Fabrication shops and shipyards weld thick steel plate, and each joint first needs a bevel along the plate's edge. Grinding or flame-cutting it by hand is slow and uneven, and large plates can't be carried to a standing machine. These users need a portable edge beveling machine. Two people lift it onto a plate lying flat on trestles, it grips the edge, and it then mills its way along by itself. It must bevel the top or the bottom corner and also face the edge square. One operator sets it up with ordinary hand tools at most.

It works indoors among hot steel chips, which must be kept off the operator and mostly caught. It is a mid-priced professional tool: buyers compare prices, but a machine that stalls or wanders is worth nothing to them.

The maker is a general machine and sheet-metal shop with a few skilled fitters. It can't pay for casting or moulding tools at this volume.

| Need | Target or limit |
| --- | --- |
| Volume | 300 a year |
| Plate thickness | 8 to 55 mm |
| Bevel angle, top and bottom corner | 0 to 60° |
| Bevel width, top corner at 45° | 30 mm or more, in several passes |
| Depth setting | steps of 0.25 mm or finer |
| Travel speed | adjustable, up to at least 1.8 m/min, both ways |
| Cutting resistance along the edge | 600 N |
| Effort to grip the plate | by hand, 5 N m at most |
| Mass | 50 kg at most |
| Size on the plate, without cord | 650 wide, 750 deep, 900 mm high at most |
| Supply | 230 V single phase, 16 A socket |
| Safety | Stop halts cutter and travel; travel ends at the plate's end; no restart by itself after a power loss |

---

## What the plate's edge demands

A 45° bevel 30 mm wide takes 30 / √2 = 21.2 mm off each face and is 15 mm deep, measured square to the cut.

The machine must pull 600 N. I assume a friction of 0.3 between polyurethane wheels and oily steel, so the driven wheels need 600 / 0.3 = 2,000 N on them. A machine of about 43 kg brings 420 N of that. The clamp must add 1,580 N, and I design for 1,600 N.

## Layout: a cutter that swings about a line inside the plate

Four driven wheels run on top of the plate and four free ones, each with a roller behind it on the same shaft, press from below. Two C-shaped arms reach round the edge, with the cutter between them.

| Choice | Alternative | Why it loses |
| --- | --- | --- |
| Curved guides, centred 5 mm inside the edge and 14 mm under the plate's top | A pivot pin through the cutter's holder, 54 mm in front of the edge | At 60° the cutter wanders 54 × sin 60° = 47 mm, to be corrected at each change of angle |
| Angle motor lying along the edge | Motor in line with the spindle | About 320 mm of motor behind a spindle body that ends 112 mm out gives 432 mm; with 369 mm over the plate that is 801 mm, and 750 is allowed |
| Four driven wheels | Two driven wheels | Half the load grips: 0.3 × 2,020 / 2 = 303 N |
| Two clamp screws joined by a toothed belt | Two separate screws | One turn of difference tilts the jaw by 1.75 mm over 247.5 mm, and only the screws guide the jaw |

## Gripping uneven plate

Both clamp screws are M12. With the usual torque factor of 0.2, 5 N m at one knob gives 5 / (0.2 × 0.012) = 2,080 N in all. The needed 1,600 N takes 3.8 N m.

Four disc springs on each screw keep the force up where the plate is uneven. They have 5.8 − 4 = 1.8 mm to go when fitted, about one turn of the knob. I estimate 1,920 N a stack when flat. The screw's shoulder then bears 1,920 / 23.6 mm² = 81 MPa.

With both stacks flat and the weight added, a top wheel carries (3,840 + 420) / 4 = 1,065 N. I use 1,250 N. The wheel's centre lies 29.5 mm ahead of the front bearing's centre, so the 15 mm shaft sees 1,250 × 29.5 / 331 mm³ = 111 MPa, about a third of C45's yield. That holds while all four wheels share the load. At a plate's end two have run off, and nearly all of 2,080 + 420 = 2,500 N stands on one inner wheel. Its shaft then sees 223 MPa, and its front 6202 bearing 2,500 × 56.5 / 27 = 5,230 N, over its static rating of about 3,750 N. Larger bearings, set further apart, and thicker shafts are needed before release.

The jaw opens to 64 mm, which leaves room for plate rolled over size, and closes until the wheels meet.

## Pulling along the edge

A 24 V worm gearmotor gives 22 N m at 12 rpm. On 56 mm wheels that is π × 0.056 × 12 = 2.1 m/min. At an assumed 80% efficiency the pull is 0.8 × 22 / 0.028 = 630 N. Rolling drag, at an assumed 2% of 2,020 N above and 1,600 N below, takes 72 N of it and leaves about 560 N. One 06B chain drives all four wheels at 1:1. It bears 22 / 0.0169 = 1,300 N, a seventh of its breaking load. The motor's plate slides in slots to tighten it.

Four hardened face rollers run against the edge, two on each side of the cutter. Whichever way the machine travels, the leading pair runs on edge that the present pass hasn't reached yet.

Friction alone would let the machine wander, so each pair's bar is screwed on over a 0.5 mm shim. With the leading shim taken out, the machine rests on the trailing pair's inner roller and the leading pair's outer one, 46 + 192 = 238 mm apart. It then heads 0.5 / 238 = 2.1 mm a metre into the edge. In square facing, a shim as thick as the pass is added under the trailing bar, so that its rollers follow the milled edge. Loose shims of 0.1, 0.2, 0.5 and 1 mm are to come in the box; the model has only the two of 0.5 mm. They are changed with a hexagon key before the machine is lifted on.

## Setting angle, height and depth

- **Angle.** Setters on the holder ride on the curved guides, ±70°, and a hexagon screw locks each.
- **Height.** For the bottom corner of a 55 mm plate the pivot line must sink 55 − 2 × 14 = 27 mm. The guides' tongues slide 30 mm in the arms' grooves, and cam levers clamp them.
- **Depth.** An M14 × 2 screw moves motor and spindle 20 mm. Ten divisions on its knob read 0.2 mm each. At 45° the cut is 1.6 mm less deep than the travel, so 15 mm needs 16.6 mm.

The cutter is 54.4 mm across its five carbide inserts. The motor's lowest speed, 1,800 rpm, gives 308 m/min at its rim.

## Chips and current

Hinged steel curtains hang above and below the cutter. A bin under the plate slides off forwards for emptying. Inductive sensors see the plate's end. The cutter runs through a contactor that drops out when power fails. Stop also cuts the supply to the feed's relay by wire, so no software stands between the button and the wheels.

## Pieces and how they are made

At 300 a year, stock, CNC work and bent sheet beat anything that needs a mould.

| Pieces | Material | Process | What it asks of the shape |
| --- | --- | --- | --- |
| Body, arms, pressure plate, holder, belt housing | aluminium 6061-T6 | milled, bored, anodised | round inside corners; bearing seats bored from one side |
| Angle guides, setters, roller bars | steel C45 | milled, nickel-plated | grooves milled from one face |
| Wheel shafts, depth screw | steel C45 | turned; the wheel shafts' journals ground | standard circlip grooves and keys |
| Spindle, cutter head, clamp screws | 42CrMo4 | turned and milled; spindle hardened under its seal | thread reliefs, room for grinding |
| Clamp nuts, depth nut | phosphor bronze | turned, tapped | the clamp nuts' collars take the load |
| Covers and bin | steel DC01 | laser, brake, powder coat | one thickness a piece |
| Motor bracket, tie brackets | steel S235 | laser, brake, zinc | thick enough to tap |
| Curtains | stainless 304 | laser, curled knuckles | 1 mm sheet |
| Roller shims | stainless 304 | laser | flat, without burrs |
| Panel case | aluminium 6063-T6 | sawn from an extruded profile | even section |

Bought: both motors, bearings, wheels, chain and sprockets, belt and pulleys, inserts, levers, switches and power supply.

## Order of assembly

1. Bearings, shafts, wheels and sprockets go into the body, then the wheel covers.
2. Holder, angle guides and arms are joined on the bench, because the arms' grooves are closed at both ends. The arms then enter their seats in the body.
3. Gearmotor, chain, roller shims and face rollers follow.
4. Then come clamp nuts and screws, the pressure plate with its wheels, and belt housing, belt and knobs.
5. The housing is closed round the electrics; post and panel go on top.
6. The finished spindle and motor slide into the holder. Depth screw, brackets and lock follow.
7. Bin and curtains come last, then tests of earthing and stops, and trial bevels each way to choose the shims.

## Check against the brief

| Target | Verdict |
| --- | --- |
| 300 a year, mid-priced | processes suit the volume; not costed |
| Plate 8 to 55 mm | met: 0 to 64 mm |
| Angle 0 to 60° | met: 70° both ways, with the limits below |
| Width 30 mm at 45° | met: 2 × (20 − 1.6) = 37 mm on plate thick enough |
| Depth steps 0.25 mm | met: 0.2 mm |
| Speed 1.8 m/min | met at the motor's rated speed: 2.1 m/min; adjusting and reversing await the controller's software |
| Pull 600 N | missed by estimate: about 560 N; needs a stronger gearmotor, then to be tested |
| Clamping at 5 N m | to be tested; 3.8 N m worked out, about 4 N m with the lower wheels' drag |
| Mass 50 kg | met by estimate, 43 kg; to be weighed |
| Size | met: about 585 × 665 × 800 mm, with cam levers open |
| Supply | met: (2,200 + 150) / 230 = 10.2 A |
| Setup by one operator, hand tools | hexagon keys and a 10 mm spanner do; missed where shims change between passes, since lifting takes two |
| Stops and restart | to be tested; the controller's software is still to be written |
| Chips | missed inside the housing, where they can reach the 230 V parts; curtains and bin to be tested |

These points stay open, and buyers have yet to be asked about the limits:

- Above about +55° the motor meets the left arm before the depth travel ends.
- Steep bottom bevels on thin plate stay small: at 60° on 8 mm plate the cut is only 2.3 mm deep.
- Square facing of plate over 40 mm needs the height set lower, and over 54 mm two height settings.
- A top bevel that reaches more than 26.5 mm down the edge leaves the trailing face rollers no square edge to run on.
- The wheels have no toe-in, since the machine runs both ways. Only friction and the roller shims hold it against the edge. The shims must be changed over for each direction of travel, and trial bevels have yet to show which thickness keeps it from wandering. On an empty run back it drifts off the edge, and must be unclamped and pushed up to it again before the next pass. Bevels that leave the trailing pair no edge can't be steered this way and are ruled out. The roller bars need an offset that one operator can switch with the machine on the plate.
- The jaw is guided by its two screws alone, and the belt has no tensioner.
- The arms have 0.02 mm a side in their seats, the roller axles have no play endways in their bars, and the setters' dowels need exact spacing. Many machines will need hand fitting there, unless these fits get clearances that the shop can hold in series.

One of the misses is dangerous. The machine must work among steel chips, but its housing is only IP20, for dry indoor use. Chips can get through to the 230 V parts and someone could get a shock. Before release these must have a closed box of IP54 inside the housing, which the model doesn't have. Its room, the sealed ways in for the wires and the power supply's heat have to be worked out.

design.py (build123d, millimetres) builds the pieces and their assembly, and ends with product, the parts list, where each made piece names the folder of its shop programs. Its other words: bodies: what moves as one, the first standing still; joins: how the copies of a body hold; joints: a tree, each at 0 in the pose drawn; flexible: thin and springy; stops: copies that meet at the end of a range; couples: gears, screws, belts and cables; cables: drawn only; order: each copy with the way it comes from, and how far; show: about six seconds of the product at work; stands: false if it is held, hung or bolted down; mounted: what a wall, door or bench holds; in_place: wound, tied or threaded where it sits; yearly: how many are made in a year; spec: the ratings, loads, sizes and flows of such a product. Part 1 of 4:

FILE: design.py
"""Auto feed plate edge bevelling machine. Sizes run from the middle of the work's top edge: x along it, y into the plate, z up."""

from itertools import groupby
from math import acos, atan2, cos, degrees, radians, sin, tan

from build123d import *

# Screws that are not worked by hand and have no lock nut or lock washer are set with thread locker

EDGE_HEIGHT = 427  # the work's top face above the clamp knobs' underside
OPENING, LIFT, SWING, DEPTH = 60, 30, 70, 20  # travels of clamp, height, angle and depth
SPARE = 4  # the clamp opens so much further, for plate that is rolled over size
LEFT, RIGHT, FRONT, BACK, UP, DOWN = (-1, 0, 0), (1, 0, 0), (0, -1, 0), (0, 1, 0), (0, 0, 1), (0, 0, -1)
SIDES = (1, -1)  # right, left
PITCH = {3: 0.5, 4: 0.7, 5: 0.8, 6: 1, 8: 1.25, 10: 1.5, 12: 1.75, 14: 2}

# Main body and housing
BODY_X, CORE_X, BODY_FRONT, RIB_BACK, STEP_BACK, BODY_BACK, BODY_FOOT, BODY_TOP = 179, 170, 117, 129, 145, 155, 8, 108
SHEET, SIDE_T, FLOOR_T, FRAME_T, FRAME_BAND = 1.5, 1, 3, 8, 12
ROOF_START, ROOF_SLOPE, ROOF_R, REAR = 130, 18, 80.5, 329.5
ROOF_BAR_AT, FOOT_T, POST_AT, POST_D, POST_LEAN, POST_LENGTH, PANEL_TILT = 75, 4, 66.5, 40, 43, 185, 20
POST_HINGE, POST_FOLD = (29, SHEET + FOOT_T + 6), 51.7  # along and above the roof; it folds forward onto the top curtain
WIRES_AT, GROMMET_D = POST_AT - 10, 12
GUARD_X, GUARD_OUT, GUARD_UP, GUARD_R = 39, 34, 26, 9

# Wheels and feed drive
WHEEL_XS, WHEEL_D, WHEEL_FRONT, WHEEL_BACK = (147, 38, -38, -147), 56, 73, 113
UPPER_Z, LOWER_Z = WHEEL_D / 2, -OPENING - WHEEL_D / 2
FRONT_SEAT_END, UPPER_SEAT, LOWER_SEAT, BOSS_END = 128, 144, 154, 161  # the bearings lie flush with both faces
JOURNAL, WHEEL_SEAT, BEARING_SEAT, CLIP_GROOVE, REAR_SEAT, REAR_GROOVE = 15.01, 14.98, 35, 37, 28, 29.4  # m5 and H7 for 6202 and 6902 bearings, DIN 472
ROLLER_Y, KEY_Y, REAR_KEY_Y = 163, 96, 170.5
SPACER_BORE, SPACER_D = 15.25, 19  # it bears on the inner ring only
CHAIN_PITCH, CHAIN_ROLLER, CHAIN_INSIDE, CHAIN_WIDTH, CHAIN_PLATE, SPROCKET_TEETH = 9.525, 6.35, 5.72, 13.5, 8.26, 11  # ISO 606 06B chain
SPROCKET_Y, CHAIN_Y, IDLER_END, PIN_Y, SPROCKET_END, MOTOR_PLATE_Y = 157, 163, 169, 172, 177, 182
PINION, IDLERS = (0, 44.5), [(80, 44), (-80, 44), (0, 93.5)]
STANDOFFS, IDLER_SEAT, CHAIN_SLACK, CHAIN_TAKE_UP = [(104, 28), (-104, 28), (-44, 72)], 4, 1, 8  # the motor plate goes so far down and up
SUPPORTS = [(s * 55, 215) for s in SIDES]
COVER_X, COVER_FRONT, COVER_TOP, COVER_FOOT, FRONT_SLOPE = 188.5, 64, 68, 5, 30

# Arms and clamp
ARM_IN, ARM_T, ARM_NOSE, ARM_THROAT, ARM_R, ARM_FOOT, NUT_SEAT = 113, 22, -71, -13, 121, -270, -155
ARM_OUT, ARM_X, ARM_SEAT = ARM_IN + ARM_T, ARM_IN + ARM_T / 2, 3  # each arm's end stands in a seat in the body
BELT_LENGTH, BELT_PITCH, PULLEY_TEETH = 615, 5, 24  # HTD 5M
SCREW_X, SCREW_Y = (BELT_LENGTH - BELT_PITCH * PULLEY_TEETH) / 4, 95  # the belt's own centre distance
WEB_BACK, SHANK_D, THREAD_END, ROD_LENGTH = 131, 15.95, -247, 120
SLOT_Y, SLOT_W, SLOT_LENGTH = -28, 13, 65
TONGUE_W, TONGUE_LENGTH, TONGUE_HIGH, MOTOR_ROOM = 14, 84, 8, 93
NUT_TOP, NUT_FLAT, BLOCK_TOP, SPRING_SEAT, SPRING_FITTED, THRUST_WASHER = NUT_SEAT + 4, 7.4, -120, -137, 5.8, 1.2  # the stack is 6 high when free
BLOCK_FOOT, SPIGOT_FOOT, SPIGOT_D = NUT_TOP + SPARE, SPRING_SEAT - SPRING_FITTED - THRUST_WASHER, 8
THRUST_FACE, SPIGOT_GROOVE = 9.7, 6  # the shoulder lies inside the M12 thread's root, and so is a closed ring; DIN 6799 groove
BELT_TOP, BELT_FOOT, BELT_HALF, PULLEY_FOOT, KNOB_TOP = -340, -371, 28.5, -366, -384
SCREW_KEYS, NUT_LOCK_Z = (PULLEY_FOOT + 9, KNOB_TOP - 10), -171  # keys of pulley and knob
BIN_X, BIN_FRONT, BIN_KNEE, BIN_SLANT, BIN_BACK, BIN_RIM, BIN_RAKE, BIN_FOOT = 110, 50, -283, 19, 154, -213, 10, -339.3
TUBE_X, TUBE_Z, TUBE_FRONT, TUBE_BACK = 98, -329, -41, 139
ROD_BRACKET_BACK, ROD_BRACKET_T, RING_AT = 148, 12, 12 - ROD_LENGTH
CURTAIN_GUIDE_Z = -206
FLAP_HINGE, BUTTON_AT = (-40, 2.6), -6.5  # down and off the bin's slant

# Angle guides and milling unit; z runs from the spindle's axis
AXIS_Z, PIVOT_Y = -14, 5
GUIDE_X, GUIDE_R, GROOVE_R, GROOVE_W, GROOVE_DEPTH, RIDER_ANGLE = 87, 66, 56, 8, 8, 12  # groove and rider
HOLDER_X, HOLDER_Z, HOLDER_FRONT, HOLDER_WING, HOLDER_BACK = 71.5, 65, -28, -46, -80
SETTER_R, SETTER_ANGLE, SETTER_OUT, LOCK_X = 73, 43, 99.5, 93.5
BAR_Y, BAR_HALF, FACE_ROLLER_XS, FACE_ROLLER_HALF, AXLE_SCREW_Z = -8, 20, (192, 46, -192, -46), 12.5, 16.5
SHIM_T = 0.5  # under each roller bar; without the leading one the machine heads into the edge
QUILL_D, QUILL_FRONT, SEAL_SEAT, QUILL_BACK, QUILL_BEARINGS = 72, -30, -43, -112, (-68, -104)
SPINDLE_JOURNAL, ARBOR_D, SEAL_D, TAIL_D = 25.01, 21.98, 40, 15.98
SEAL_FLOOR, PRELOAD_FITTED = -48, 2.4  # the wave spring is 3.6 high when free
CUTTER_FACE, CUTTER_BACK, INSERTS, INSERT_SEAT, DRIFT_Y = -10, -42, 5, 21, -35
LEAD_INS = [(SEAL_D - 1.6, CUTTER_BACK), (SEAL_D, CUTTER_BACK - 1.8)], [(SPINDLE_JOURNAL, -107.2), (24, -108)]  # for seal and bearings
MOTOR_Y, BRUSH_X, YOKE_BACK, YOKE_T, YOKE_Z = -162, -208, -222, 5, 60
PLATE_FRONT, PLATE_BACK, BRACKET_T, BRACKET_X = -225, -238, 4, 24
LOCK_Z, LOCK_PIN_Y, LOCK_THREAD_END, LEVER_Y, DEPTH_SCREW_TIP = -52, -61, -84, -263, -187
KNOB_PIN_Y, KNOB_GRIP, KNOB_FLOOR, KNOB_END, INDEX_Z, INDEX_LENGTH = -241.5, -246, -260, -271, 22, 12
FLUTES, FLUTE_AT, DIVISIONS, DIVISION_AT = 15, 24.6, 10, 15.35
POINTER, POINTER_LENGTH = (5.5, -195), 30
VENT_X, VENT_R, VENT_ANGLE, VENT_BACK, VENT_FRONT = 5, 55, 64, -237, -55

# Chip curtains
SLAT_W, SLAT_PITCH, STRAP_X, STRAP_W, ROOT_LENGTH, HANGER_LENGTH, HANGER_Y, HANGER_BAR_T = 220, 40, 102, 7, 50, 17, -54, 6
TOP_SLATS, BOTTOM_SLATS, SLAT_PLAY, LIP_LENGTH = 5, 6, 0.2, 90
LAP, LAP_DROP, LAP_BORE = 6, 1.1, 3.2  # each top slat laps over the next, so that the curtain drapes but can't sag

# Control panel; x across, y up the face, z out of it
CASE_X, CASE_H, CASE_D, CAP_T, FACE_Z, FACE_T = 101, 126, 52, 10, 24, 3
CASE_PORTS = [(u * 57, o * 18) for u in SIDES for o in SIDES]
BOARD, BOARD_UP, BOARD_HOLES, BOARD_T = (102, 58), 22, (93, 49), 1.6
BOARD_PADS = {"supply": (-37, -22), "motor": (-17, -22), "contactor": (-3, -23), "sensors": (14, -23), "speed": (31, -23),
              "display": (25, 23), "selector": (12, 23), "load": (43, -8)}  # pin 1 of each connector
PAD_PITCH = {**dict.fromkeys(BOARD_PADS, 2.5), "supply": 5, "motor": 5, "speed": 2}  # JST XH plugs, screw terminals and a JST PH plug
START, STOP, SELECTOR, DIAL = (-73, 20), (75, 22), (-37, -32), (37, -32)


def at_x(x):
    """Sketches in (y, z), extrudes toward +x."""
    return Plane.YZ.offset(x)


def at_y(y):
    """Sketches in (x, z), extrudes toward -y."""
    return Plane.XZ.offset(-y)


def at_z(z):
    return Plane.XY.offset(z)


def seats(way, *points):
    """Places for screws and round pieces, with z along way."""
    return [Plane(p, x_dir=(0, 1, 0) if way[0] else (1, 0, 0), z_dir=way).location for p in points]


def both_ends(x, *points):
    """Seats that look outward at x and -x, for points (y, z)."""
    return [place for s in SIDES for place in seats((s, 0, 0), *[(s * x, y, z) for y, z in points])]


def on(frame, places):
    return [frame * place for place in places]


def lower(places, by):
    return [place * Pos(0, 0, -by) for place in places]


def along_y(x, z):
    return seats(BACK, (x, 0, z))[0]


def on_rim(x, radius, angle):
    """A seat that looks outward from the bevel's pivot, angle above the spindle."""
    return Pos(x, PIVOT_Y) * Rot(90 - angle, 0, 0) * Pos(0, 0, radius)


HOME = Pos(0, 0, EDGE_HEIGHT)
AXIS = Pos(0, 0, AXIS_Z)
ACROSS = Rot(0, 90, 0)
HANDS = [Rot(), Rot(0, 180, 0)]  # right and left of the spindle
ROOF = Pos(0, ROOF_START, BODY_TOP) * Rot(ROOF_SLOPE, 0, 0)
POST = Pos((ROOF * Pos(0, POST_AT, SHEET + FOOT_T)).position) * Rot(POST_LEAN, 0, 0)
POST_PIVOT = ROOF * Pos(0, *POST_HINGE) * ACROSS
PANEL = Pos((POST * Pos(0, 0, POST_LENGTH)).position) * Rot(90 - PANEL_TILT, 0, 0) * Pos(0, 22, CASE_D / 2 + 3)
OPERATORS = [PANEL * Pos(*at, FACE_Z) for at in (START, STOP, SELECTOR, DIAL)]
BOARD_PLACE = PANEL * Pos(0, BOARD_UP, FACE_Z - FACE_T - 10 - BOARD_T) * Rot(0, 180, 0)
PLUG = Pos(-260, 380, 21.75 - EDGE_HEIGHT) * ACROSS
CHUTE = Pos(0, BODY_FRONT - 2, 99.5) * Rot(FRONT_SLOPE, 0, 0)
SLANT = Pos(0, BIN_FRONT, BIN_KNEE) * Rot(90 + BIN_SLANT, 0, 0)
RAKE = Pos(0, BIN_BACK, BIN_RIM) * Rot(-90 - BIN_RAKE, 0, 0)
ROOT = CHUTE * Pos(0, -2.5, 2) * Rot(0, 180, 0)
HANGER = AXIS * Pos(0, HANGER_Y + 7, -HOLDER_Z - BRACKET_T - HANGER_BAR_T - 2)
TOP_START = (ROOT * Pos(0, -ROOT_LENGTH, -SLAT_PLAY)).position
TOP_RISE = degrees(atan2(TOP_SLATS * (LAP_DROP - SLAT_PLAY), TOP_START.Y - MOTOR_Y))  # the lip lies on the upper motor bolt
TOP_HINGES = [Pos(TOP_START) * Rot(-TOP_RISE, 0, 0) * Pos(0, min(0, LAP - k * SLAT_PITCH), -k * LAP_DROP) for k in range(TOP_SLATS + 1)]
BOTTOM_HINGES = [HANGER * Pos(0, -HANGER_LENGTH, -SLAT_PLAY) * Rot(90, 0, 0) * Pos(0, -k * SLAT_PITCH, -k * SLAT_PLAY) for k in range(BOTTOM_SLATS + 1)]
UPPERS = [along_y(x, UPPER_Z) for x in WHEEL_XS]
LOWERS = [along_y(x, LOWER_Z) for x in WHEEL_XS]
POSTS = [Pos(s * SCREW_X, SCREW_Y) for s in SIDES]
SPINDLE = AXIS * along_y(0, 0)
LOCK = AXIS * along_y(0, LOCK_Z)
TEETH = [Rot(0, 0, k * 360 / INSERTS) for k in range(INSERTS)]
CAMS = both_ends(ARM_OUT + 6, (SLOT_Y, AXIS_Z))
CAMS[1] *= Rot(0, 0, 180)
HANDLE_AT, HANDLE_SLOPE, HANDLE_SPAN = (8.5, 64), 30, 120
HANDLE_FEET = [tuple(Vector(HANDLE_AT) + Vector(s * HANDLE_SPAN / 2, 0).rotate(Axis.Z, HANDLE_SLOPE))[:2] for s in SIDES]

# Seats of the screws: each list places the screws, their clearance holes and their threads
ARM_BOLTS = seats(BACK, *[(s * ARM_X, BODY_BACK - 16, z) for s in SIDES for z in (79, 98)])
HANDLE_BOLTS = [place * Rot(0, 180, 0) for place in both_ends(ARM_IN + 8.5, *HANDLE_FEET)]
GUARD_SPOTS, REST_SPOTS, DOWEL_SPOTS = [(-27.5, -86), (28, -121.5), (74, -218.5)], [(74, -188.5), (74, -248.5)], [(45, 83), (22, 70)]
GUARD_SCREWS = both_ends(ARM_OUT, *GUARD_SPOTS)[:3] + both_ends(ARM_OUT + SHEET, *GUARD_SPOTS)[3:]
REST_SCREWS = both_ends(ARM_IN + 25, *REST_SPOTS)
NUT_LOCKS = both_ends(ARM_OUT, (SCREW_Y, NUT_LOCK_Z))
COVER_SCREWS = both_ends(COVER_X, (123, 58), (123, 26))
SKIRT_SCREWS = both_ends(COVER_X, (81, 30), (101, 30)) + seats(FRONT, *[(x, COVER_FRONT, 32) for x in (-101, 0, 101)])
CHUTE_SCREWS = seats(FRONT, *[(s * 104, BODY_FRONT - 2, 104.5) for s in SIDES], *[(x, COVER_FRONT - 2, 58) for x in (-101, 0, 101)])
ROOT_SCREWS = on(CHUTE, seats(UP, *[(s * 89.5, -19, 1) for s in SIDES]))
CLINCH_NUTS = [place * Rot(180, 0, 0) for place in lower(SKIRT_SCREWS, SHEET + 2) + lower(CHUTE_SCREWS[2:], SHEET + 4) + lower(ROOT_SCREWS, 3)]
CABLE_CLIPS = [COVER_SCREWS[2], *seats(LEFT, (-ARM_OUT - SHEET, -20, 22))]  # they lead the motor's cable round the work's edge
ROOF_BAR_END = tuple((ROOF * Pos(0, ROOF_BAR_AT, -6)).position)[1:]
FRAME_SCREWS = both_ends(BODY_X, (134, 102), (150, 14), ROOF_BAR_END, (REAR - 6, 29), (REAR - 6, 15))
SIDE_SCREWS = [place * Rot(0, 180, 0) for place in both_ends(CORE_X, (182, 15), (287, 15), (287, 126))]
ROOF_SCREWS = seats(UP, *[(x, 123, BODY_TOP + SHEET) for x in (-149, -44, 44, 149)]) + on(ROOF, seats(UP, *[(s * 126, ROOF_BAR_AT, SHEET) for s in SIDES]))
REAR_SCREWS = seats(BACK, *[(x, REAR + SHEET, 22) for x in (-145, 0, 145)])
FLOOR_SCREWS = seats(DOWN, *[(x, y, BODY_FOOT - FLOOR_T) for x in (-120, 120) for y in (146, REAR - 6)])
SUPPLY_AT, CONTACTOR_AT, SWITCH_AT, BREAKER_AT, CORD_Z, MOTOR_GLAND = (84, 284), (-85, 284), (262, 75), (205, 90), 49, (195, 40)
SUPPLY_LENGTH, TRANSFORMER_AT, TRANSFORMER_HOLE, EARTH_BAR_AT, EARTH_BAR_HIGH = 159, (-97, 236), 22, (-30, 305), 14
EARTH_WAYS = [Pos(7 * k, 0, EARTH_BAR_HIGH) for k in range(-3, 4)]
UNIT_SPANS = [(SUPPLY_AT, 74), (CONTACTOR_AT, 30), (SUPPORTS[0], 32), (SUPPORTS[1], 32), (TRANSFORMER_AT, 24), (EARTH_BAR_AT, 42)]
UNIT_SCREWS = seats(DOWN, *[(x + s * span / 2, y, BODY_FOOT - FLOOR_T) for (x, y), span in UNIT_SPANS for s in SIDES])
SENSORS = seats(DOWN, *[(s * 15, 142, BODY_FOOT) for s in SIDES])
PAN_SCREWS = seats(DOWN, *[(x, CHAIN_Y + 4, BODY_FOOT - FLOOR_T - 1) for x in (-115, 0, 115)])
RATING_AT = (191, 52)
EARTHS = [seats(*spot)[0] for spot in ((BACK, (-150, BODY_BACK, 80)), (UP, (-140, 230, BODY_FOOT)), (RIGHT, (-CORE_X, 222, 40)), (FRONT, (-145, REAR, 52)),
                                       (LEFT, (CORE_X, *RATING_AT)))]  # bare spots on the body and on the bottom, left, top and right sheets
EARTH_SCREWS = [EARTHS[0] * Pos(0, 0, 1.6), *[place * Pos(0, 0, -t) * Rot(180, 0, 0) for place, t in zip(EARTHS[1:], (FLOOR_T, SIDE_T, SHEET))]]
MOTOR_SCREWS = on(Pos(PINION[0], MOTOR_PLATE_Y, PINION[1]), [Rot(0, a, 0) * seats(FRONT, (0, 0, 22))[0] for a in (0, 120, 240)])
STANDOFF_SCREWS = seats(BACK, *[(x, MOTOR_PLATE_Y + 5, z) for x, z in STANDOFFS])
IDLER_SCREWS = seats(BACK, *[(x, IDLER_END + 1.6, z) for x, z in IDLERS])
FOOT_STUDS = on(ROOF, seats(UP, *[(s * 35, ROOF_BAR_AT, SHEET + FOOT_T) for s in SIDES]))
BLOCK_SCREWS = seats(BACK, *[(s * SCREW_X, WEB_BACK, z) for s in SIDES for z in (-127, -140)])
SHIELD_SCREWS = both_ends(BODY_X + SHEET, (123, LOWER_Z))
BELT_SCREWS = seats(DOWN, *[(s * 60, SCREW_Y, BELT_FOOT - SHEET) for s in SIDES])
BRACKET_SCREWS = seats(BACK, *[(s * TUBE_X, ROD_BRACKET_BACK, z) for s in SIDES for z in (-353, -363)])
ROD_SCREWS = seats(BACK, *[(s * TUBE_X, ROD_BRACKET_BACK, TUBE_Z) for s in SIDES])
BIN_RODS = lower(ROD_SCREWS, ROD_BRACKET_BACK - TUBE_BACK)
FLAP_RIVETS = [Pos(s * 13, y, z) for y, z in ((-30.5, 2), (-47, 1)) for s in SIDES]
SETTER_SCREWS = seats(RIGHT, *[(GUIDE_X - 6.6, -37, s * 24) for s in SIDES])
SETTER_DOWELS = seats(RIGHT, *[(HOLDER_X, -37, s * 13) for s in SIDES])
BAR_SCREWS = seats(BACK, *[(100, BAR_Y + 4, s * 9) for s in SIDES])
AXLE_SCREWS = [place for x, way in zip(FACE_ROLLER_XS, (RIGHT, LEFT)) for place in seats(way, *[(x + 3 * way[0], BAR_Y, s * AXLE_SCREW_Z) for s in SIDES])]
SCALE_X, SCALE_W, SCALE_ARC, RIVET_X, RIVET_ANGLES = SETTER_OUT + 0.5, 12.5, 86, 107, (-80, -40, 40, 80)
SCALE_TICKS = [(angle, 2.5 if angle % 10 else 3.5) for angle in range(-SWING, SWING + 1, 5)]
SCALE_RIVETS = [on_rim(RIVET_X, GUIDE_R + 0.8, angle) for angle in RIVET_ANGLES]
BRACKET_YS = (PLATE_BACK + 6.5, HOLDER_BACK + 7, HANGER_Y)
UPPER_SCREWS = seats(UP, *[(s * 7.5, y, HOLDER_Z + BRACKET_T) for y in BRACKET_YS for s in SIDES])
LOWER_SCREWS = seats(DOWN, *[(s * 11, y, -HOLDER_Z - BRACKET_T) for y in BRACKET_YS for s in SIDES])
VENT_SCREWS = seats(RIGHT, *[(BRACKET_X + 1, y, s * 58) for s in SIDES for y in (-221, -62)])
SCALE_SCREWS = seats(UP, *[(-7, y, HOLDER_Z + BRACKET_T + 0.8) for y in (-205, -165)])
POINTER_SCREWS = seats(UP, *[(POINTER[0], POINTER[1] + s * 10, HOLDER_Z + BRACKET_T) for s in SIDES])
YOKE_BOLTS = [*seats(UP, (-43, MOTOR_Y, YOKE_Z)), *seats(DOWN, (-43, MOTOR_Y, -YOKE_Z)), *seats(FRONT, (-52, YOKE_BACK, 0))]
NUT_SCREWS = seats(BACK, *[(0, YOKE_BACK + YOKE_T + 4, s * 14.5) for s in SIDES])
QUILL_SCREWS = [Rot(0, a, 0) * seats(BACK, (0, QUILL_BACK + 6, 40.5))[0] for a in (45, 135, 225, 315)]
INSERT_SCREWS = [tooth * seats(RIGHT, (INSERT_SEAT + 5, 1.5, CUTTER_FACE - 8))[0] for tooth in TEETH]
DRIVE_PINS = [Rot(0, 0, a) * Pos(15.5, 0, CUTTER_BACK) for a in (0, 180)]

CAP_SCREWS = both_ends(CASE_X + CAP_T, *CASE_PORTS)
BOARD_SCREWS = [Pos(0, BOARD_UP, FACE_Z) * place for place in GridLocations(*BOARD_HOLES, 2, 2).local_locations]
BOW_SCREWS = seats(DOWN, *[(s * 94.5, u * 48, FACE_Z - FACE_T) for s in SIDES for u in SIDES])
POST_SCREWS = seats(UP, *[(s * 30, -22, -CASE_D / 2 + 2.5) for s in SIDES])


def outline(*corners, mode=Mode.ADD):
    """Adds a face through corners (u, v), or (u, v, radius), to the open sketch."""
    with BuildSketch() as shape:
        Polygon(*[c[:2] for c in corners], align=None)
        for c in corners:
            if len(c) == 3:
                fillet(shape.vertices().sort_by_distance((*c[:2], 0))[0], c[2])
    add(shape.sketch, mode=mode)

def strip(t, r, *path):
    """Adds the section of a bent sheet: t thick to the left of path, with inside radius r unless a corner names its own."""
    ways = [(Vector(b[:2]) - Vector(a[:2])).normalized() for a, b in zip(path, path[1:])]
    near, far = [], []
    for p, a, b in zip(path, ways[:1] + ways, ways + ways[-1:]):
        q = Vector(p[:2]) + (a + b).rotate(Axis.Z, 90) * t / (1 + a.dot(b))
        inside = p[2] if len(p) == 3 else r
        radii = ((inside + t,), (inside,)) if a.cross(b).Z > 0 else ((inside,), (inside + t,))
        near.append((*p[:2], *radii[0] * (a != b)))
        far.append((q.X, q.Y, *radii[1] * (a != b)))
    outline(*near, *reversed(far))


def patch(u0, v0, u1, v1, r=0, mode=Mode.ADD):
    """Adds a rectangle between two corners."""
    outline(*[(u, v, r) if r else (u, v) for u, v in ((u0, v0), (u1, v0), (u1, v1), (u0, v1))], mode=mode)


def turn(*profile):
    """Revolves a profile of (diameter, z) about z."""
    with BuildSketch(Plane.XZ) as section:
        Polygon(*[(d / 2, z) for d, z in profile], align=None)
    revolve(section.sketch, Axis.Z)


def steps(*rows):
    """The profile of a stepped shaft or bore, from rows (diameter, from z, to z)."""
    return [(d, z) for d, *ends in rows for z in ends]


def drill(places, d, depth, start=0):
    """Holes from start to depth under each seat."""
    with Locations(*lower(places, (start + depth) / 2)):
        Cylinder(d / 2, depth - start, mode=Mode.SUBTRACT)


def tap(places, d, depth):
    """Blind threads; the core hole goes two pitches further."""
    drill(places, d, depth)
    drill(places, round(d - PITCH[d] + 0.01, 1), depth + 2 * PITCH[d])


def sink(places, d, depth):
    """Clearance holes for ISO 10642 heads."""
    with Locations(*places):
        CounterSinkHole(0.55 * d + 0.05, 1.14 * d, depth, 90)


def keyway(d, z, length, width=4):
    """DIN 6885 keyseat on the +x side of a shaft."""
    with BuildSketch(at_x(d / 2 - 0.6 * width - 0.1)) as seat, Locations((0, z)):
        SlotOverall(length, width, rotation=90)
    extrude(seat.sketch, width, mode=Mode.SUBTRACT)


def sector(r0, r1, angle):
    """Adds a piece of a ring about the bevel's pivot, angle to each side of the spindle."""
    with Locations((PIVOT_Y, 0)):
        Circle(r1)
        Circle(r0, mode=Mode.SUBTRACT)
    rise = 2 * r1 * Vector(-cos(radians(angle)), sin(radians(angle)))
    outline((PIVOT_Y, 0), (PIVOT_Y + rise.X, rise.Y), (-3 * r1, 0), (PIVOT_Y + rise.X, -rise.Y), mode=Mode.INTERSECT)


def track(width, angle):
    """Adds a round-ended arc on the angle guide's groove."""
    SlotArc(Edge.make_circle(GROOVE_R, Plane((PIVOT_Y, 0, 0)), 180 - angle, 180 + angle), width)


def make_ring(bore, outside, width):
    with BuildPart() as ring:
        turn(*steps((bore, 0, width), (outside, width, 0)))
    return ring.part


# ---- Feed unit

def bearing_bores(z, *rows):
    """Four stepped bores, from rows (diameter, from y, to y)."""
    for d, y0, y1 in rows:
        drill(seats(FRONT, *[(x, y0, z) for x in WHEEL_XS]), d, y1 - y0)


def make_main_body():
    with BuildPart() as body:
        with BuildSketch(at_y(BODY_BACK)):
            patch(-BODY_X, BODY_FOOT, BODY_X, BODY_TOP)
        extrude(amount=BODY_BACK - BODY_FRONT)
        for z0, z1, floor in ((52, BODY_TOP + 9, RIB_BACK), (0, 24, STEP_BACK)):  # steps for the side frames, with round corners
            with BuildSketch(at_y(BODY_BACK)):
                for s in SIDES:
                    patch(s * CORE_X, z0, s * (BODY_X + 9), z1, 3.5)
            extrude(amount=BODY_BACK - floor, mode=Mode.SUBTRACT)
        with BuildSketch(at_y(BODY_FRONT + ARM_SEAT)), Locations(*[(s * ARM_X, BODY_TOP) for s in SIDES]):
            RectangleRounded(ARM_T + 0.04, 2 * (BODY_TOP - COVER_TOP + 3), 3.5)
        extrude(amount=ARM_SEAT, mode=Mode.SUBTRACT)
        bearing_bores(UPPER_Z, (BEARING_SEAT, BODY_FRONT, BODY_BACK), (CLIP_GROOVE, FRONT_SEAT_END, FRONT_SEAT_END + 1.6), (CLIP_GROOVE, UPPER_SEAT - 1.6, UPPER_SEAT))
        drill(ARM_BOLTS, 8.4, 22)
        drill(ARM_BOLTS, 14.5, 0, -16)
        idlers = seats(BACK, *[(x, BODY_BACK, z) for x, z in IDLERS])
        drill(idlers, 15, IDLER_SEAT)
        tap(seats(BACK, *[(x, BODY_BACK, z) for x, z in STANDOFFS]) + lower(idlers, IDLER_SEAT), 6, 15)
        tap(EARTHS[:1] + lower(CHUTE_SCREWS[:2], 2) + lower(ROOF_SCREWS[:4], SHEET) + lower(FLOOR_SCREWS[::2], FLOOR_T), 4, 10)
        tap(lower(COVER_SCREWS, COVER_X - BODY_X), 4, 8)
        tap(lower(FRAME_SCREWS[:2] + FRAME_SCREWS[5:7], BODY_X - CORE_X), 4, 9)
        tap(SENSORS, 3, 8)
    return body.part


def make_wheel_shaft(driven):
    """Wheel seat, two bearing journals beside a collar, and a seat for the sprocket or the rear roller."""
    if driven:
        rear = [*steps((19, FRONT_SEAT_END, UPPER_SEAT), (JOURNAL, UPPER_SEAT, BODY_BACK), (WHEEL_SEAT, BODY_BACK, SPROCKET_END - 0.5)), (14, SPROCKET_END)]
    else:
        rear = [*steps((19, FRONT_SEAT_END, LOWER_SEAT), (JOURNAL, LOWER_SEAT, ROLLER_Y), (11.98, ROLLER_Y, 178), (11.5, 178, 179.1), (11.98, 179.1, 181.5)), (11, 182)]
    with BuildPart() as shaft:
        turn((0, 75), (14, 75), *steps((WHEEL_SEAT, 75.5, 77.9), (14.3, 77.9, 79), (WHEEL_SEAT, 79, BODY_FRONT), (JOURNAL, BODY_FRONT, FRONT_SEAT_END)), *rear, (0, rear[-1][1]))
        keyway(15, KEY_Y, 25, 5)
        if driven:
            drill(seats(RIGHT, (7.5, 0, PIN_Y)), 4, 15)
        else:
            keyway(12, REAR_KEY_Y, 10)
    return shaft.part


def make_bearing_spacer():  # it backs the rear inner ring against the sprocket or the rear roller, and so stops the shaft toward the front
    return make_ring(SPACER_BORE, SPACER_D, ROLLER_Y - BOSS_END)


def make_idler_stud():
    with BuildPart() as stud:
        turn(*steps((6.6, IDLER_END, BODY_BACK - IDLER_SEAT), (14.95, BODY_BACK - IDLER_SEAT, SPROCKET_Y), (9.95, SPROCKET_Y, IDLER_END)))
    return stud.part


def make_motor_plate():
    with BuildPart() as plate:
        with BuildSketch(at_y(MOTOR_PLATE_Y + 5)):
            outline((-114, 11, 6), (114, 11, 6), (114, 38, 6), (16, 76, 20), (-52, 84, 8), (-62, 52, 10), (-114, 38, 6))
            with Locations(PINION):
                Circle(12, mode=Mode.SUBTRACT)
            with Locations(*[(x, z + (CHAIN_SLACK - CHAIN_TAKE_UP) / 2) for x, z in STANDOFFS]):
                SlotCenterToCenter(CHAIN_SLACK + CHAIN_TAKE_UP, 7, rotation=90, mode=Mode.SUBTRACT)  # lifting the plate tightens the chain by twice as much
        extrude(amount=5)
        drill(MOTOR_SCREWS, 6.6, 5)
    return plate.part


def roof_line(inset=0):
    """The corner over the housing's round back, inset from the top sheet's underside."""
    y = REAR - inset
    return y, BODY_TOP + (y - ROOF_START) * tan(radians(ROOF_SLOPE)) - inset / cos(radians(ROOF_SLOPE)), ROOF_R - inset


def make_top_sheet():
    with BuildPart() as sheet:
        with BuildSketch(at_x(0)):
            strip(SHEET, 1.5, (BODY_FRONT, BODY_TOP), (ROOF_START, BODY_TOP), roof_line(), (REAR, BODY_FOOT - FLOOR_T))
        extrude(amount=BODY_X, both=True)
        drill(ROOF_SCREWS + REAR_SCREWS + EARTH_SCREWS[3:], 4.5, SHEET)
        drill(lower(FOOT_STUDS, FOOT_T), 6.6, SHEET)
        drill([ROOF * Pos(0, WIRES_AT, SHEET)], GROMMET_D, SHEET)  # wires to the panel
        drill(seats(BACK, (0, REAR + SHEET, CORD_Z)), 16.4, SHEET)
        drill(seats(BACK, *[(s * GUARD_X, REAR + SHEET, CORD_Z) for s in SIDES]), 5.5, SHEET)
    return sheet.part


def make_bottom_sheet():
    with BuildPart() as sheet:
        with BuildSketch(at_z(BODY_FOOT - FLOOR_T)):
            patch(-BODY_X, RIB_BACK, BODY_X, REAR - 0.3, 2)
            for x, y in SUPPORTS:
                patch(x - 11, y - 9.5, x + 11, y + 9.5, 1, Mode.SUBTRACT)
            for x in [place.position.X for place in SENSORS]:
                patch(x - 8.5, BODY_FRONT, x + 8.5, BODY_BACK + 7, 2, Mode.SUBTRACT)
            with Locations(*[(x, CHAIN_Y) for x in WHEEL_XS]):  # the chain dips into these windows
                RectangleRounded(22, CHAIN_WIDTH + 3, 2, mode=Mode.SUBTRACT)
        extrude(amount=FLOOR_T)
        drill(PAN_SCREWS, 3, FLOOR_T + 1)
        drill(FLOOR_SCREWS + UNIT_SCREWS[2:] + EARTHS[1:2], 4.5, FLOOR_T)
        drill(UNIT_SCREWS[:2], 3.4, FLOOR_T)
    return sheet.part


def make_chain_pan():  # it shuts the chain's windows and the sensors' lead channels against chips
    with BuildPart() as pan:
        with BuildSketch(at_z(BODY_FOOT - FLOOR_T - 1)):
            patch(4 - CORE_X, BODY_BACK - 4, CORE_X - 4, SPROCKET_END, 3)
            for x in [place.position.X for place in SENSORS]:
                patch(x - 8.5, BODY_FRONT, x + 8.5, BODY_BACK + 0.2, 2, Mode.SUBTRACT)
        extrude(amount=1)
        drill(PAN_SCREWS, 3.4, 1)
    return pan.part


def make_side_frame():
    low, high = BODY_FOOT + 16 - 0.5, BODY_TOP - FRAME_BAND / cos(radians(ROOF_SLOPE))
    with BuildPart() as frame:
        with BuildSketch(at_x(CORE_X + SIDE_T)):
            outline((RIB_BACK + 1, BODY_TOP), roof_line(), (REAR, BODY_FOOT), (STEP_BACK + 0.5, BODY_FOOT), (STEP_BACK + 0.5, low - 3.5, 3),
                    (REAR - FRAME_BAND, low - 3.5, 6), roof_line(FRAME_BAND), (RIB_BACK + 1, high))
        extrude(amount=FRAME_T)
        drill(FRAME_SCREWS[:5], 4.5, FRAME_T)
        drill(SIDE_SCREWS[:3], 4, FRAME_T + SIDE_T)
    return frame.part


def make_side_sheet(left=False):
    with BuildPart() as sheet:
        with BuildSketch(at_x(CORE_X)):
            outline((RIB_BACK + 1, BODY_TOP), roof_line(), (REAR, BODY_FOOT), (STEP_BACK + 0.5, BODY_FOOT), (STEP_BACK + 0.5, 20), (BODY_BACK + 0.3, 20), (BODY_BACK + 0.3, 56), (RIB_BACK + 1, 56))
            for at, d in ((SWITCH_AT, 40.5), (BREAKER_AT, 12.4), (MOTOR_GLAND, 16.4), (tuple(EARTHS[2].position)[1:], 4.5)) if left else ((RATING_AT, 4),):
                with Locations(at):  # main switch, breaker, motor cable and earth studs
                    Circle(d / 2, mode=Mode.SUBTRACT)
        extrude(amount=SIDE_T)
        drill(FRAME_SCREWS[:5] + SIDE_SCREWS[:3], 4.5, FRAME_T + SIDE_T)
    return sheet.part


def make_roof_bar():
    with BuildPart() as bar:
        with Locations((0, ROOF_BAR_AT, -8)):
            Box(2 * CORE_X, 20, 16)
        drill(on(ROOF.inverse(), ROOF_SCREWS[4:]), 4, 18)
        drill(on(ROOF.inverse(), FOOT_STUDS), 6, 22)
        tap(both_ends(CORE_X, (ROOF_BAR_AT, -6)), 4, 9)
    return bar.part


def make_rear_bar():
    with BuildPart() as bar:
        with Locations((0, REAR - 6, BODY_FOOT + 14)):
            Box(2 * CORE_X, 12, 28)
        drill(REAR_SCREWS, 4, 14)
        tap(lower(FLOOR_SCREWS[1::2], FLOOR_T) + lower(FRAME_SCREWS[3:5] + FRAME_SCREWS[8:], BODY_X - CORE_X), 4, 9)
    return bar.part


def make_rear_guard():
    with BuildPart() as guard:
        with BuildLine() as path:
            FilletPolyline(*[(s * GUARD_X, y, z) for s in SIDES for y, z in ((0, 0), (GUARD_OUT, 0), (GUARD_OUT, GUARD_UP))[::s]], radius=GUARD_R)
        with BuildSketch(Plane((GUARD_X, 0, 0), z_dir=BACK)):
            Circle(4)
        sweep(path=path.line)
        tap(seats(FRONT, *[(s * GUARD_X, 0, 0) for s in SIDES]), 5, 10)
    return guard.part


def make_wheel_cover():
    inner_x, inner_y = COVER_X - SHEET, COVER_FRONT + SHEET
    with BuildPart() as cover:
        with BuildSketch(at_y(BODY_FRONT)):
            strip(SHEET, 1.5, (COVER_X, COVER_FOOT), (COVER_X, COVER_TOP), (-COVER_X, COVER_TOP), (-COVER_X, COVER_FOOT))
        extrude(amount=BODY_FRONT - COVER_FRONT - 3)
        with BuildSketch(at_x(0)):
            strip(SHEET, 1.5, (COVER_FRONT + 6, COVER_TOP), (COVER_FRONT, COVER_TOP), (COVER_FRONT, COVER_FOOT))
        extrude(amount=COVER_X - 3, both=True)
        for x in (inner_x, -COVER_X):
            with BuildSketch(at_x(x)):
                outline((inner_y - 1, COVER_FOOT), (BODY_FRONT, COVER_FOOT), (BODY_FRONT, 15), (RIB_BACK, 15, 2), (RIB_BACK, COVER_TOP - 4.5, 2), (inner_y - 1, COVER_TOP - 4.5))
            extrude(amount=SHEET)
        with Locations(*[(s * COVER_X, COVER_FRONT, COVER_TOP) for s in SIDES]):  # corner reliefs
            Box(9, 9, 9, mode=Mode.SUBTRACT)
        drill(COVER_SCREWS + SKIRT_SCREWS, 4.5, SHEET)
        drill(CHUTE_SCREWS[2:], 4.5, 4)
    return cover.part


def make_cover_spacer():
    with BuildPart() as spacer:
        with Locations((BODY_X + 4, 123, 42)):
            Box(8, 12, 45)
        drill(COVER_SCREWS[:2], 4.5, 11)
    return spacer.part


def make_front_skirt():
    with BuildPart() as skirt:
        with BuildSketch(at_y(COVER_FRONT + SHEET + 2)):
            patch(4.5 - COVER_X, 1.5, COVER_X - 4.5, 64, 1)
        extrude(amount=2)
        drill(CLINCH_NUTS[4:10], 5.4, 2)
    return skirt.part


def make_end_skirt():
    with BuildPart() as skirt:
        with BuildSketch(at_x(COVER_X - SHEET - 2)):
            patch(COVER_FRONT + 4, 1.5, BODY_FRONT - 1, 38, 1)
        extrude(amount=2)
        drill(CLINCH_NUTS[:2], 5.4, 2)
    return skirt.part


def make_chute_cover():
    y, z = tuple(CHUTE.position)[1:]
    knee = z - (y - COVER_FRONT + 2) * tan(radians(FRONT_SLOPE))
    with BuildPart() as cover:
        with BuildSketch(at_x(0)):
            strip(2, 2, (y, BODY_TOP + SHEET), (y, z), (COVER_FRONT - 2, knee), (COVER_FRONT - 2, 52))
        extrude(amount=ARM_IN - 0.5, both=True)
        drill(CHUTE_SCREWS, 4.5, 2)
        drill(CLINCH_NUTS[10:], 5.4, 2)
    return cover.part


# ---- Arms and clamp

def arm_back(to_y):
    """The corners of the arms' round back, and where its 30 degree tangent reaches to_y."""
    return (ARM_NOSE, BODY_TOP, ARM_R), (ARM_NOSE, -86, ARM_R), (to_y, -86 - (to_y - ARM_NOSE) * tan(radians(30)))


def motor_room():
    """Takes from the open sketch the room that the motor needs at full depth in the steepest bottom bevel."""
    with Locations(Pos(PIVOT_Y, AXIS_Z) * Rot(0, 0, SWING) * Pos(-MOTOR_ROOM - 50, 46)):
        RectangleRounded(100, 200, 41, mode=Mode.SUBTRACT)


def make_arm(side):
    def mine(places):
        return [place for place in places if place.position.X * side > 0]

    nose, chin, knee = arm_back(62)
    with BuildPart() as arm:
        with BuildSketch(at_x(side * ARM_X)):
            outline((BODY_FRONT + ARM_SEAT, BODY_TOP), nose, chin, (*knee, 72), (62, ARM_FOOT, 10), (112, ARM_FOOT, 8), (112, NUT_SEAT, 6), (80, NUT_SEAT, 3.5),
                    (80, -129, 12), (ARM_THROAT, -76, 28), (ARM_THROAT, COVER_TOP + 1, 60), (BODY_FRONT + ARM_SEAT, COVER_TOP + 1))
            with Locations((SLOT_Y, AXIS_Z - LIFT / 2)):
                SlotOverall(SLOT_LENGTH, SLOT_W, rotation=90, mode=Mode.SUBTRACT)
            if side < 0:
                motor_room()
        extrude(amount=ARM_T / 2, both=True)
        with BuildSketch(at_x(side * ARM_IN)), Locations((SLOT_Y, AXIS_Z - LIFT / 2)):
            SlotOverall(TONGUE_LENGTH + LIFT, TONGUE_W, rotation=90)  # the angle guide's tongue runs in this groove
        extrude(amount=TONGUE_HIGH + 0.5, both=True, mode=Mode.SUBTRACT)
        with BuildSketch(at_x(side * ARM_OUT)), Locations((SLOT_Y, AXIS_Z - LIFT / 2)):
            SlotCenterToCenter(LIFT + 1, 26.5, rotation=90)  # the cam sleeve runs in this recess
        extrude(amount=2, both=True, mode=Mode.SUBTRACT)
        drill([Pos(side * SCREW_X, SCREW_Y, NUT_SEAT)], 16, NUT_SEAT - ARM_FOOT)
        drill(mine(NUT_LOCKS), 5, 8)
        drill(mine(REST_SCREWS), 12, 25)
        drill(mine(HANDLE_BOLTS), 9, ARM_T)
        drill(mine(HANDLE_BOLTS), 14.5, 0, -9)
        drill(mine(both_ends(ARM_IN, *DOWEL_SPOTS)), 5, 0, -10)
        tap(mine(both_ends(ARM_OUT, *GUARD_SPOTS) + lower(CABLE_CLIPS[1:], SHEET)), 4, 10)
        tap(lower(mine(ARM_BOLTS), 22 - ARM_SEAT), 8, 23)
    return arm.part


def make_side_guard():
    nose, chin, knee = arm_back(23)
    with BuildPart() as guard:
        with BuildSketch(at_x(-ARM_OUT - SHEET)):
            outline((105, BODY_TOP, 8), nose, chin, (*knee, 50), (23, ARM_FOOT, 14), (84, ARM_FOOT, 8), (84, -165, 6), (66, -165, 6), (66, -65, 12),
                    (-57, -65, 25), (-57, 8, 25), (62, 8, 14), (62, 70, 3), (105, 70, 8))
            motor_room()
        extrude(amount=SHEET)
        drill(GUARD_SCREWS[3:] + CABLE_CLIPS[1:], 4.5, SHEET)
        drill(REST_SCREWS[2:], 13, 4)
        drill(HANDLE_BOLTS[2:], 9, ARM_T)
    return guard.part


def make_scale(width, length, count, step, mark):
    """A strip with engraved ticks across it; every second one is longer."""
    with BuildPart() as strip_:
        Box(width, length, 0.8, align=(Align.CENTER, Align.CENTER, Align.MIN))
        for k in range(count):
            with Locations((mark[0], (k - (count - 1) / 2) * step, 0.8)):
                Box(mark[1] - 2 * (k % 2), 0.3, 0.6, mode=Mode.SUBTRACT)
    return strip_.part


def make_height_scale():
    return make_scale(10.5, 41, LIFT // 5 + 1, 5, (0, 8))

def make_depth_scale():
    with BuildPart() as scale_:
        add(make_scale(16, 50, DEPTH // 2 + 1, 2, (4, 6)))
        drill([Pos(1, s * 20, 0.8) for s in SIDES], 4.5, 0.8)
    return scale_.part


def make_support_nut():
    with BuildPart() as nut:
        turn(*steps((12, NUT_TOP, -186), (15.98, -186, NUT_SEAT), (23, NUT_SEAT, NUT_TOP)))
        with Locations((NUT_FLAT + 1, 0, NUT_LOCK_Z)):  # the set screw's tip bears on this flat
            Box(2, 16, 8, mode=Mode.SUBTRACT)
    return nut.part

def make_pressure_screw():
    """Spigot for the disc springs, undercut so that the washer lies flat on its shoulder; M12 thread, guide shank, and seats for pulley and knob."""
    spigot, top, end = SPIGOT_D - 0.05, BLOCK_TOP + 3.5, KNOB_TOP - 20
    groove, undercut = BLOCK_TOP + 0.75, SPIGOT_FOOT + 0.5
    with BuildPart() as screw:
        turn((0, top), (SPIGOT_D - 1, top), *steps((spigot, top - 0.5, groove), (SPIGOT_GROOVE, groove, BLOCK_TOP), (spigot, BLOCK_TOP, undercut), (spigot - 0.3, undercut, SPIGOT_FOOT)), (THRUST_FACE, SPIGOT_FOOT),
             *steps((12, SPIGOT_FOOT - (12 - THRUST_FACE) / 2, THREAD_END), (9.5, THREAD_END, THREAD_END - 4), (SHANK_D, THREAD_END - 4, BELT_TOP + 6.1), (11.96, BELT_TOP + 6.1, PULLEY_FOOT),
                    (11.5, PULLEY_FOOT, PULLEY_FOOT - 1.1), (11.96, PULLEY_FOOT - 1.1, end + 0.5)), (11, end), (0, end))
        for z in SCREW_KEYS:
            keyway(12, z, 14)
    return screw.part


def make_thrust_block():
    with BuildPart() as block:
        with BuildSketch(at_z(BLOCK_FOOT)):
            patch(-13, -13, 13, BODY_FRONT + 3 - SCREW_Y)
        extrude(amount=BLOCK_TOP - BLOCK_FOOT)
        drill([Pos(0, 0, BLOCK_TOP)], SPIGOT_D, BLOCK_TOP - SPRING_SEAT)
        drill([Pos(0, 0, SPRING_SEAT)], 20.5, SPRING_SEAT - BLOCK_FOOT)
        tap(on(POSTS[0].inverse(), lower(BLOCK_SCREWS[:2], 11)), 6, 10.5)
    return block.part


def make_pressure_plate():
    top, foot = LOWER_Z + 26, LOWER_Z - 26
    half = [(BODY_X, top, 12), (BODY_X, foot, 12), (156, foot, 8), (156, NUT_TOP, 2), (111, NUT_TOP, 2), (111, foot, 8)]
    with BuildPart() as plate:
        with BuildSketch(at_y(WEB_BACK)):
            outline(*half, *[(-x, z, r) for x, z, r in reversed(half)])
        extrude(amount=WEB_BACK - BODY_FRONT)
        with BuildSketch(at_y(BOSS_END)), Locations(*[(x, LOWER_Z) for x in WHEEL_XS]):
            Circle(20)
        extrude(amount=BOSS_END - WEB_BACK)
        with BuildSketch(at_y(BODY_FRONT + 3)):  # the thrust blocks push against this step
            patch(-BODY_X, NUT_TOP, BODY_X, BLOCK_TOP)
        extrude(amount=3, mode=Mode.SUBTRACT)
        bearing_bores(LOWER_Z, (BEARING_SEAT, BODY_FRONT, FRONT_SEAT_END), (REAR_SEAT, FRONT_SEAT_END, BOSS_END), (REAR_GROOVE, LOWER_SEAT - 1.3, LOWER_SEAT))
        drill(BLOCK_SCREWS, 6.6, 11)
        tap(lower(SHIELD_SCREWS, SHEET), 4, 8)
    return plate.part


def make_wheel_shield():
    top, foot, x = LOWER_Z + 26, LOWER_Z - 28, BODY_X + SHEET
    with BuildPart() as shield:
        with BuildSketch(at_z(foot)):
            strip(SHEET, 1.5, (-x, RIB_BACK), (-x, 68), (x, 68), (x, RIB_BACK))
        extrude(amount=top - foot)
        with BuildSketch(at_x(0)):
            outline((60, top), (60, foot), (114, foot, 5), (114, LOWER_Z - 12, 5), (RIB_BACK, LOWER_Z - 12, 5), (RIB_BACK, LOWER_Z + 12, 5), (114, LOWER_Z + 12, 5), (114, top, 5))
        extrude(amount=x, both=True, mode=Mode.INTERSECT)
        drill(SHIELD_SCREWS, 4.5, SHEET)
    return shield.part


def make_belt_housing():
    with BuildPart() as housing:
        with BuildSketch(at_z(BELT_FOOT)), Locations((0, SCREW_Y)):
            SlotCenterToCenter(2 * SCREW_X, 2 * BELT_HALF + 3)
            with GridLocations(1, 2 * BELT_HALF + 24, 1, 2):  # the end bands stand proud, and run out in a radius
                RectangleRounded(2 * SCREW_X + 6, 24, 10.5, mode=Mode.SUBTRACT)
        extrude(amount=BELT_TOP + 1 - BELT_FOOT)
        with BuildSketch(at_z(BELT_TOP)), Locations((0, SCREW_Y)):
            SlotCenterToCenter(2 * SCREW_X, 2 * BELT_HALF)
            Rectangle(2 * SCREW_X - 8, 70)
        extrude(amount=1, mode=Mode.SUBTRACT)
        with BuildSketch(at_z(BELT_FOOT)), Locations((0, SCREW_Y)):  # the belt's room round an island
            SlotCenterToCenter(2 * SCREW_X, 46)
            SlotCenterToCenter(120, 14, mode=Mode.SUBTRACT)
        extrude(amount=BELT_TOP - 6 - BELT_FOOT, mode=Mode.SUBTRACT)
        drill(on(Pos(0, 0, BELT_TOP), POSTS), 18, 6)
        tap(lower(BELT_SCREWS, SHEET), 4, 9)
        drill(BRACKET_SCREWS, 4, ROD_BRACKET_BACK - SCREW_Y - 22)
    return housing.part


def make_belt_hub():
    with BuildPart() as hub:
        turn(*steps((12, BELT_TOP + 6, BELT_TOP - 7), (18.04, BELT_TOP - 7, BELT_TOP), (26, BELT_TOP, BELT_TOP + 5.5)), (25, BELT_TOP + 6))
    return hub.part


def make_belt_cover():
    with BuildPart() as cover:
        with BuildSketch(at_z(BELT_FOOT - SHEET)), Locations((0, SCREW_Y)):
            SlotCenterToCenter(2 * SCREW_X, 2 * BELT_HALF - 4)
        extrude(amount=SHEET)
        drill(on(Pos(0, 0, BELT_FOOT), POSTS), 14, SHEET)
        drill(BELT_SCREWS, 4.5, SHEET)
    return cover.part


def make_rod_bracket():
    y, top, knee, foot = SCREW_Y + BELT_HALF, TUBE_Z + 8, BELT_TOP - 1, BELT_FOOT + 1
    with BuildPart() as bracket:
        with BuildSketch(at_x(TUBE_X)):
            outline((TUBE_BACK, top, 1), (ROD_BRACKET_BACK, top, 2), (ROD_BRACKET_BACK, foot, 2), (y, foot, 1), (y, knee, 1), (TUBE_BACK, knee, 3))
        extrude(amount=ROD_BRACKET_T / 2, both=True)
        drill(BRACKET_SCREWS[:2], 4.5, ROD_BRACKET_BACK - y)
        drill(ROD_SCREWS[:1], 6.6, ROD_BRACKET_BACK - TUBE_BACK)
    return bracket.part


def make_bin_rod():
    with BuildPart() as rod:
        turn((0, 0), *steps((11.7, 0, RING_AT + 1), (9.5, RING_AT + 1, RING_AT - 1), (11.7, RING_AT - 1, 2 - ROD_LENGTH)), (8, -ROD_LENGTH), (0, -ROD_LENGTH))
        tap([Pos()], 6, 13)
    return rod.part


# ---- Chip bin

BIN_TOE = BIN_FRONT + (BIN_KNEE - BIN_FOOT) * tan(radians(BIN_SLANT))
BIN_HEEL = BIN_BACK - (BIN_RIM - BIN_FOOT) * tan(radians(BIN_RAKE))


def tube_holes(face, slope, down):
    """Slots where the bin's tubes pass through a sloping wall; down is the way that the wall's y runs."""
    along = (face.position.Z - TUBE_Z) / cos(radians(slope)) + 0.5 * tan(radians(slope))
    with BuildSketch(Plane(face)) as slots, Locations(*[(s * TUBE_X, down * along) for s in SIDES]):
        SlotOverall(16.1 / cos(radians(slope)) + tan(radians(slope)) + 0.2, 16.3, rotation=90)
    extrude(slots.sketch, -1, mode=Mode.SUBTRACT)


def make_bin_front():
    with BuildPart() as front:
        with BuildSketch(at_x(0)):
            strip(1, 1, (BIN_FRONT, CURTAIN_GUIDE_Z + 10), (BIN_FRONT, BIN_KNEE), (BIN_TOE, BIN_FOOT))
        extrude(amount=BIN_X, both=True)
        with Locations((0, BIN_FRONT + 0.5, CURTAIN_GUIDE_Z)):
            Box(2 * BIN_X + 3, 1, 20)
        with BuildSketch(Plane(SLANT)):
            patch(-76, -34, 76, -15, 2)
        extrude(amount=-1, mode=Mode.SUBTRACT)
        tube_holes(SLANT, BIN_SLANT, -1)
        drill([SLANT * Pos(0, BUTTON_AT)], 5.5, 1)
        drill(on(SLANT, FLAP_RIVETS[2:]), 3.2, 2)
    return front.part


def make_curtain_guide():  # a channel for the bottom curtain's edge, too narrow to fold from the bin's front and so welded on
    with BuildPart() as guide:
        with BuildSketch():
            strip(1, 1, (92, BIN_FRONT - 10), (BIN_X + 2.5, BIN_FRONT - 10), (BIN_X + 2.5, BIN_FRONT + 1))
        extrude(amount=10, both=True)
        fillet(guide.edges().filter_by(Axis.Y).group_by(Axis.X)[0], 2.5)
    return guide.part


def make_bin_back():
    with BuildPart() as back:
        with BuildSketch(at_x(0)):
            strip(1, 1, (BIN_HEEL, BIN_FOOT), (BIN_BACK, BIN_RIM), (BIN_BACK, -122))
        extrude(amount=BIN_X, both=True)
        with BuildSketch(at_y(BIN_BACK)):
            for s in SIDES:
                patch(s * 88, -162, s * 120, -110, 6)
                patch(s * (BIN_X - 3.5), BIN_RIM + 2, s * 120, -150)
        extrude(amount=1, mode=Mode.SUBTRACT)
        with BuildSketch(at_z(BIN_RIM + 3.5)):  # wings
            strip(1, 1, (BIN_X, 114), (BIN_X, BIN_BACK), (-BIN_X, BIN_BACK), (-BIN_X, 114))
        extrude(amount=-162 - BIN_RIM - 3.5)
        tube_holes(RAKE, BIN_RAKE, 1)
    return back.part


def make_bin_trough():
    """The sloping floor that leads the chips to the flap, with both side walls."""
    floor = SLANT * Pos(0, -39, -1) * Rot(-90, 0, 0)
    low, high = [tuple((floor * Pos(0, y, z)).position)[1:] for y, z in ((0, 0), (79.6, 0))], tuple((floor * Pos(0, 79.6, 3)).position)[1:]
    with BuildPart() as trough:
        with BuildSketch(Plane(floor * Rot(90, 0, 0))):
            strip(1, 1, (-BIN_X, 120), (-BIN_X, 0), (BIN_X, 0), (BIN_X, 120))
        extrude(amount=-130)
        with BuildSketch(at_x(0)):
            outline(*low, high, tuple((RAKE * Pos(0, 74, -1)).position)[1:], (BIN_BACK - 1.1, BIN_RIM), (BIN_FRONT + 1.05, BIN_RIM), (BIN_FRONT + 1.05, BIN_KNEE + 0.1))
        extrude(amount=BIN_X, both=True, mode=Mode.INTERSECT)
    return trough.part


def make_bin_bottom():
    with BuildPart() as bottom:
        with BuildSketch(at_z(TUBE_Z - 9)):
            patch(-BIN_X, BIN_TOE + 0.7, BIN_X, BIN_HEEL - 0.85)
        extrude(amount=1)
    return bottom.part
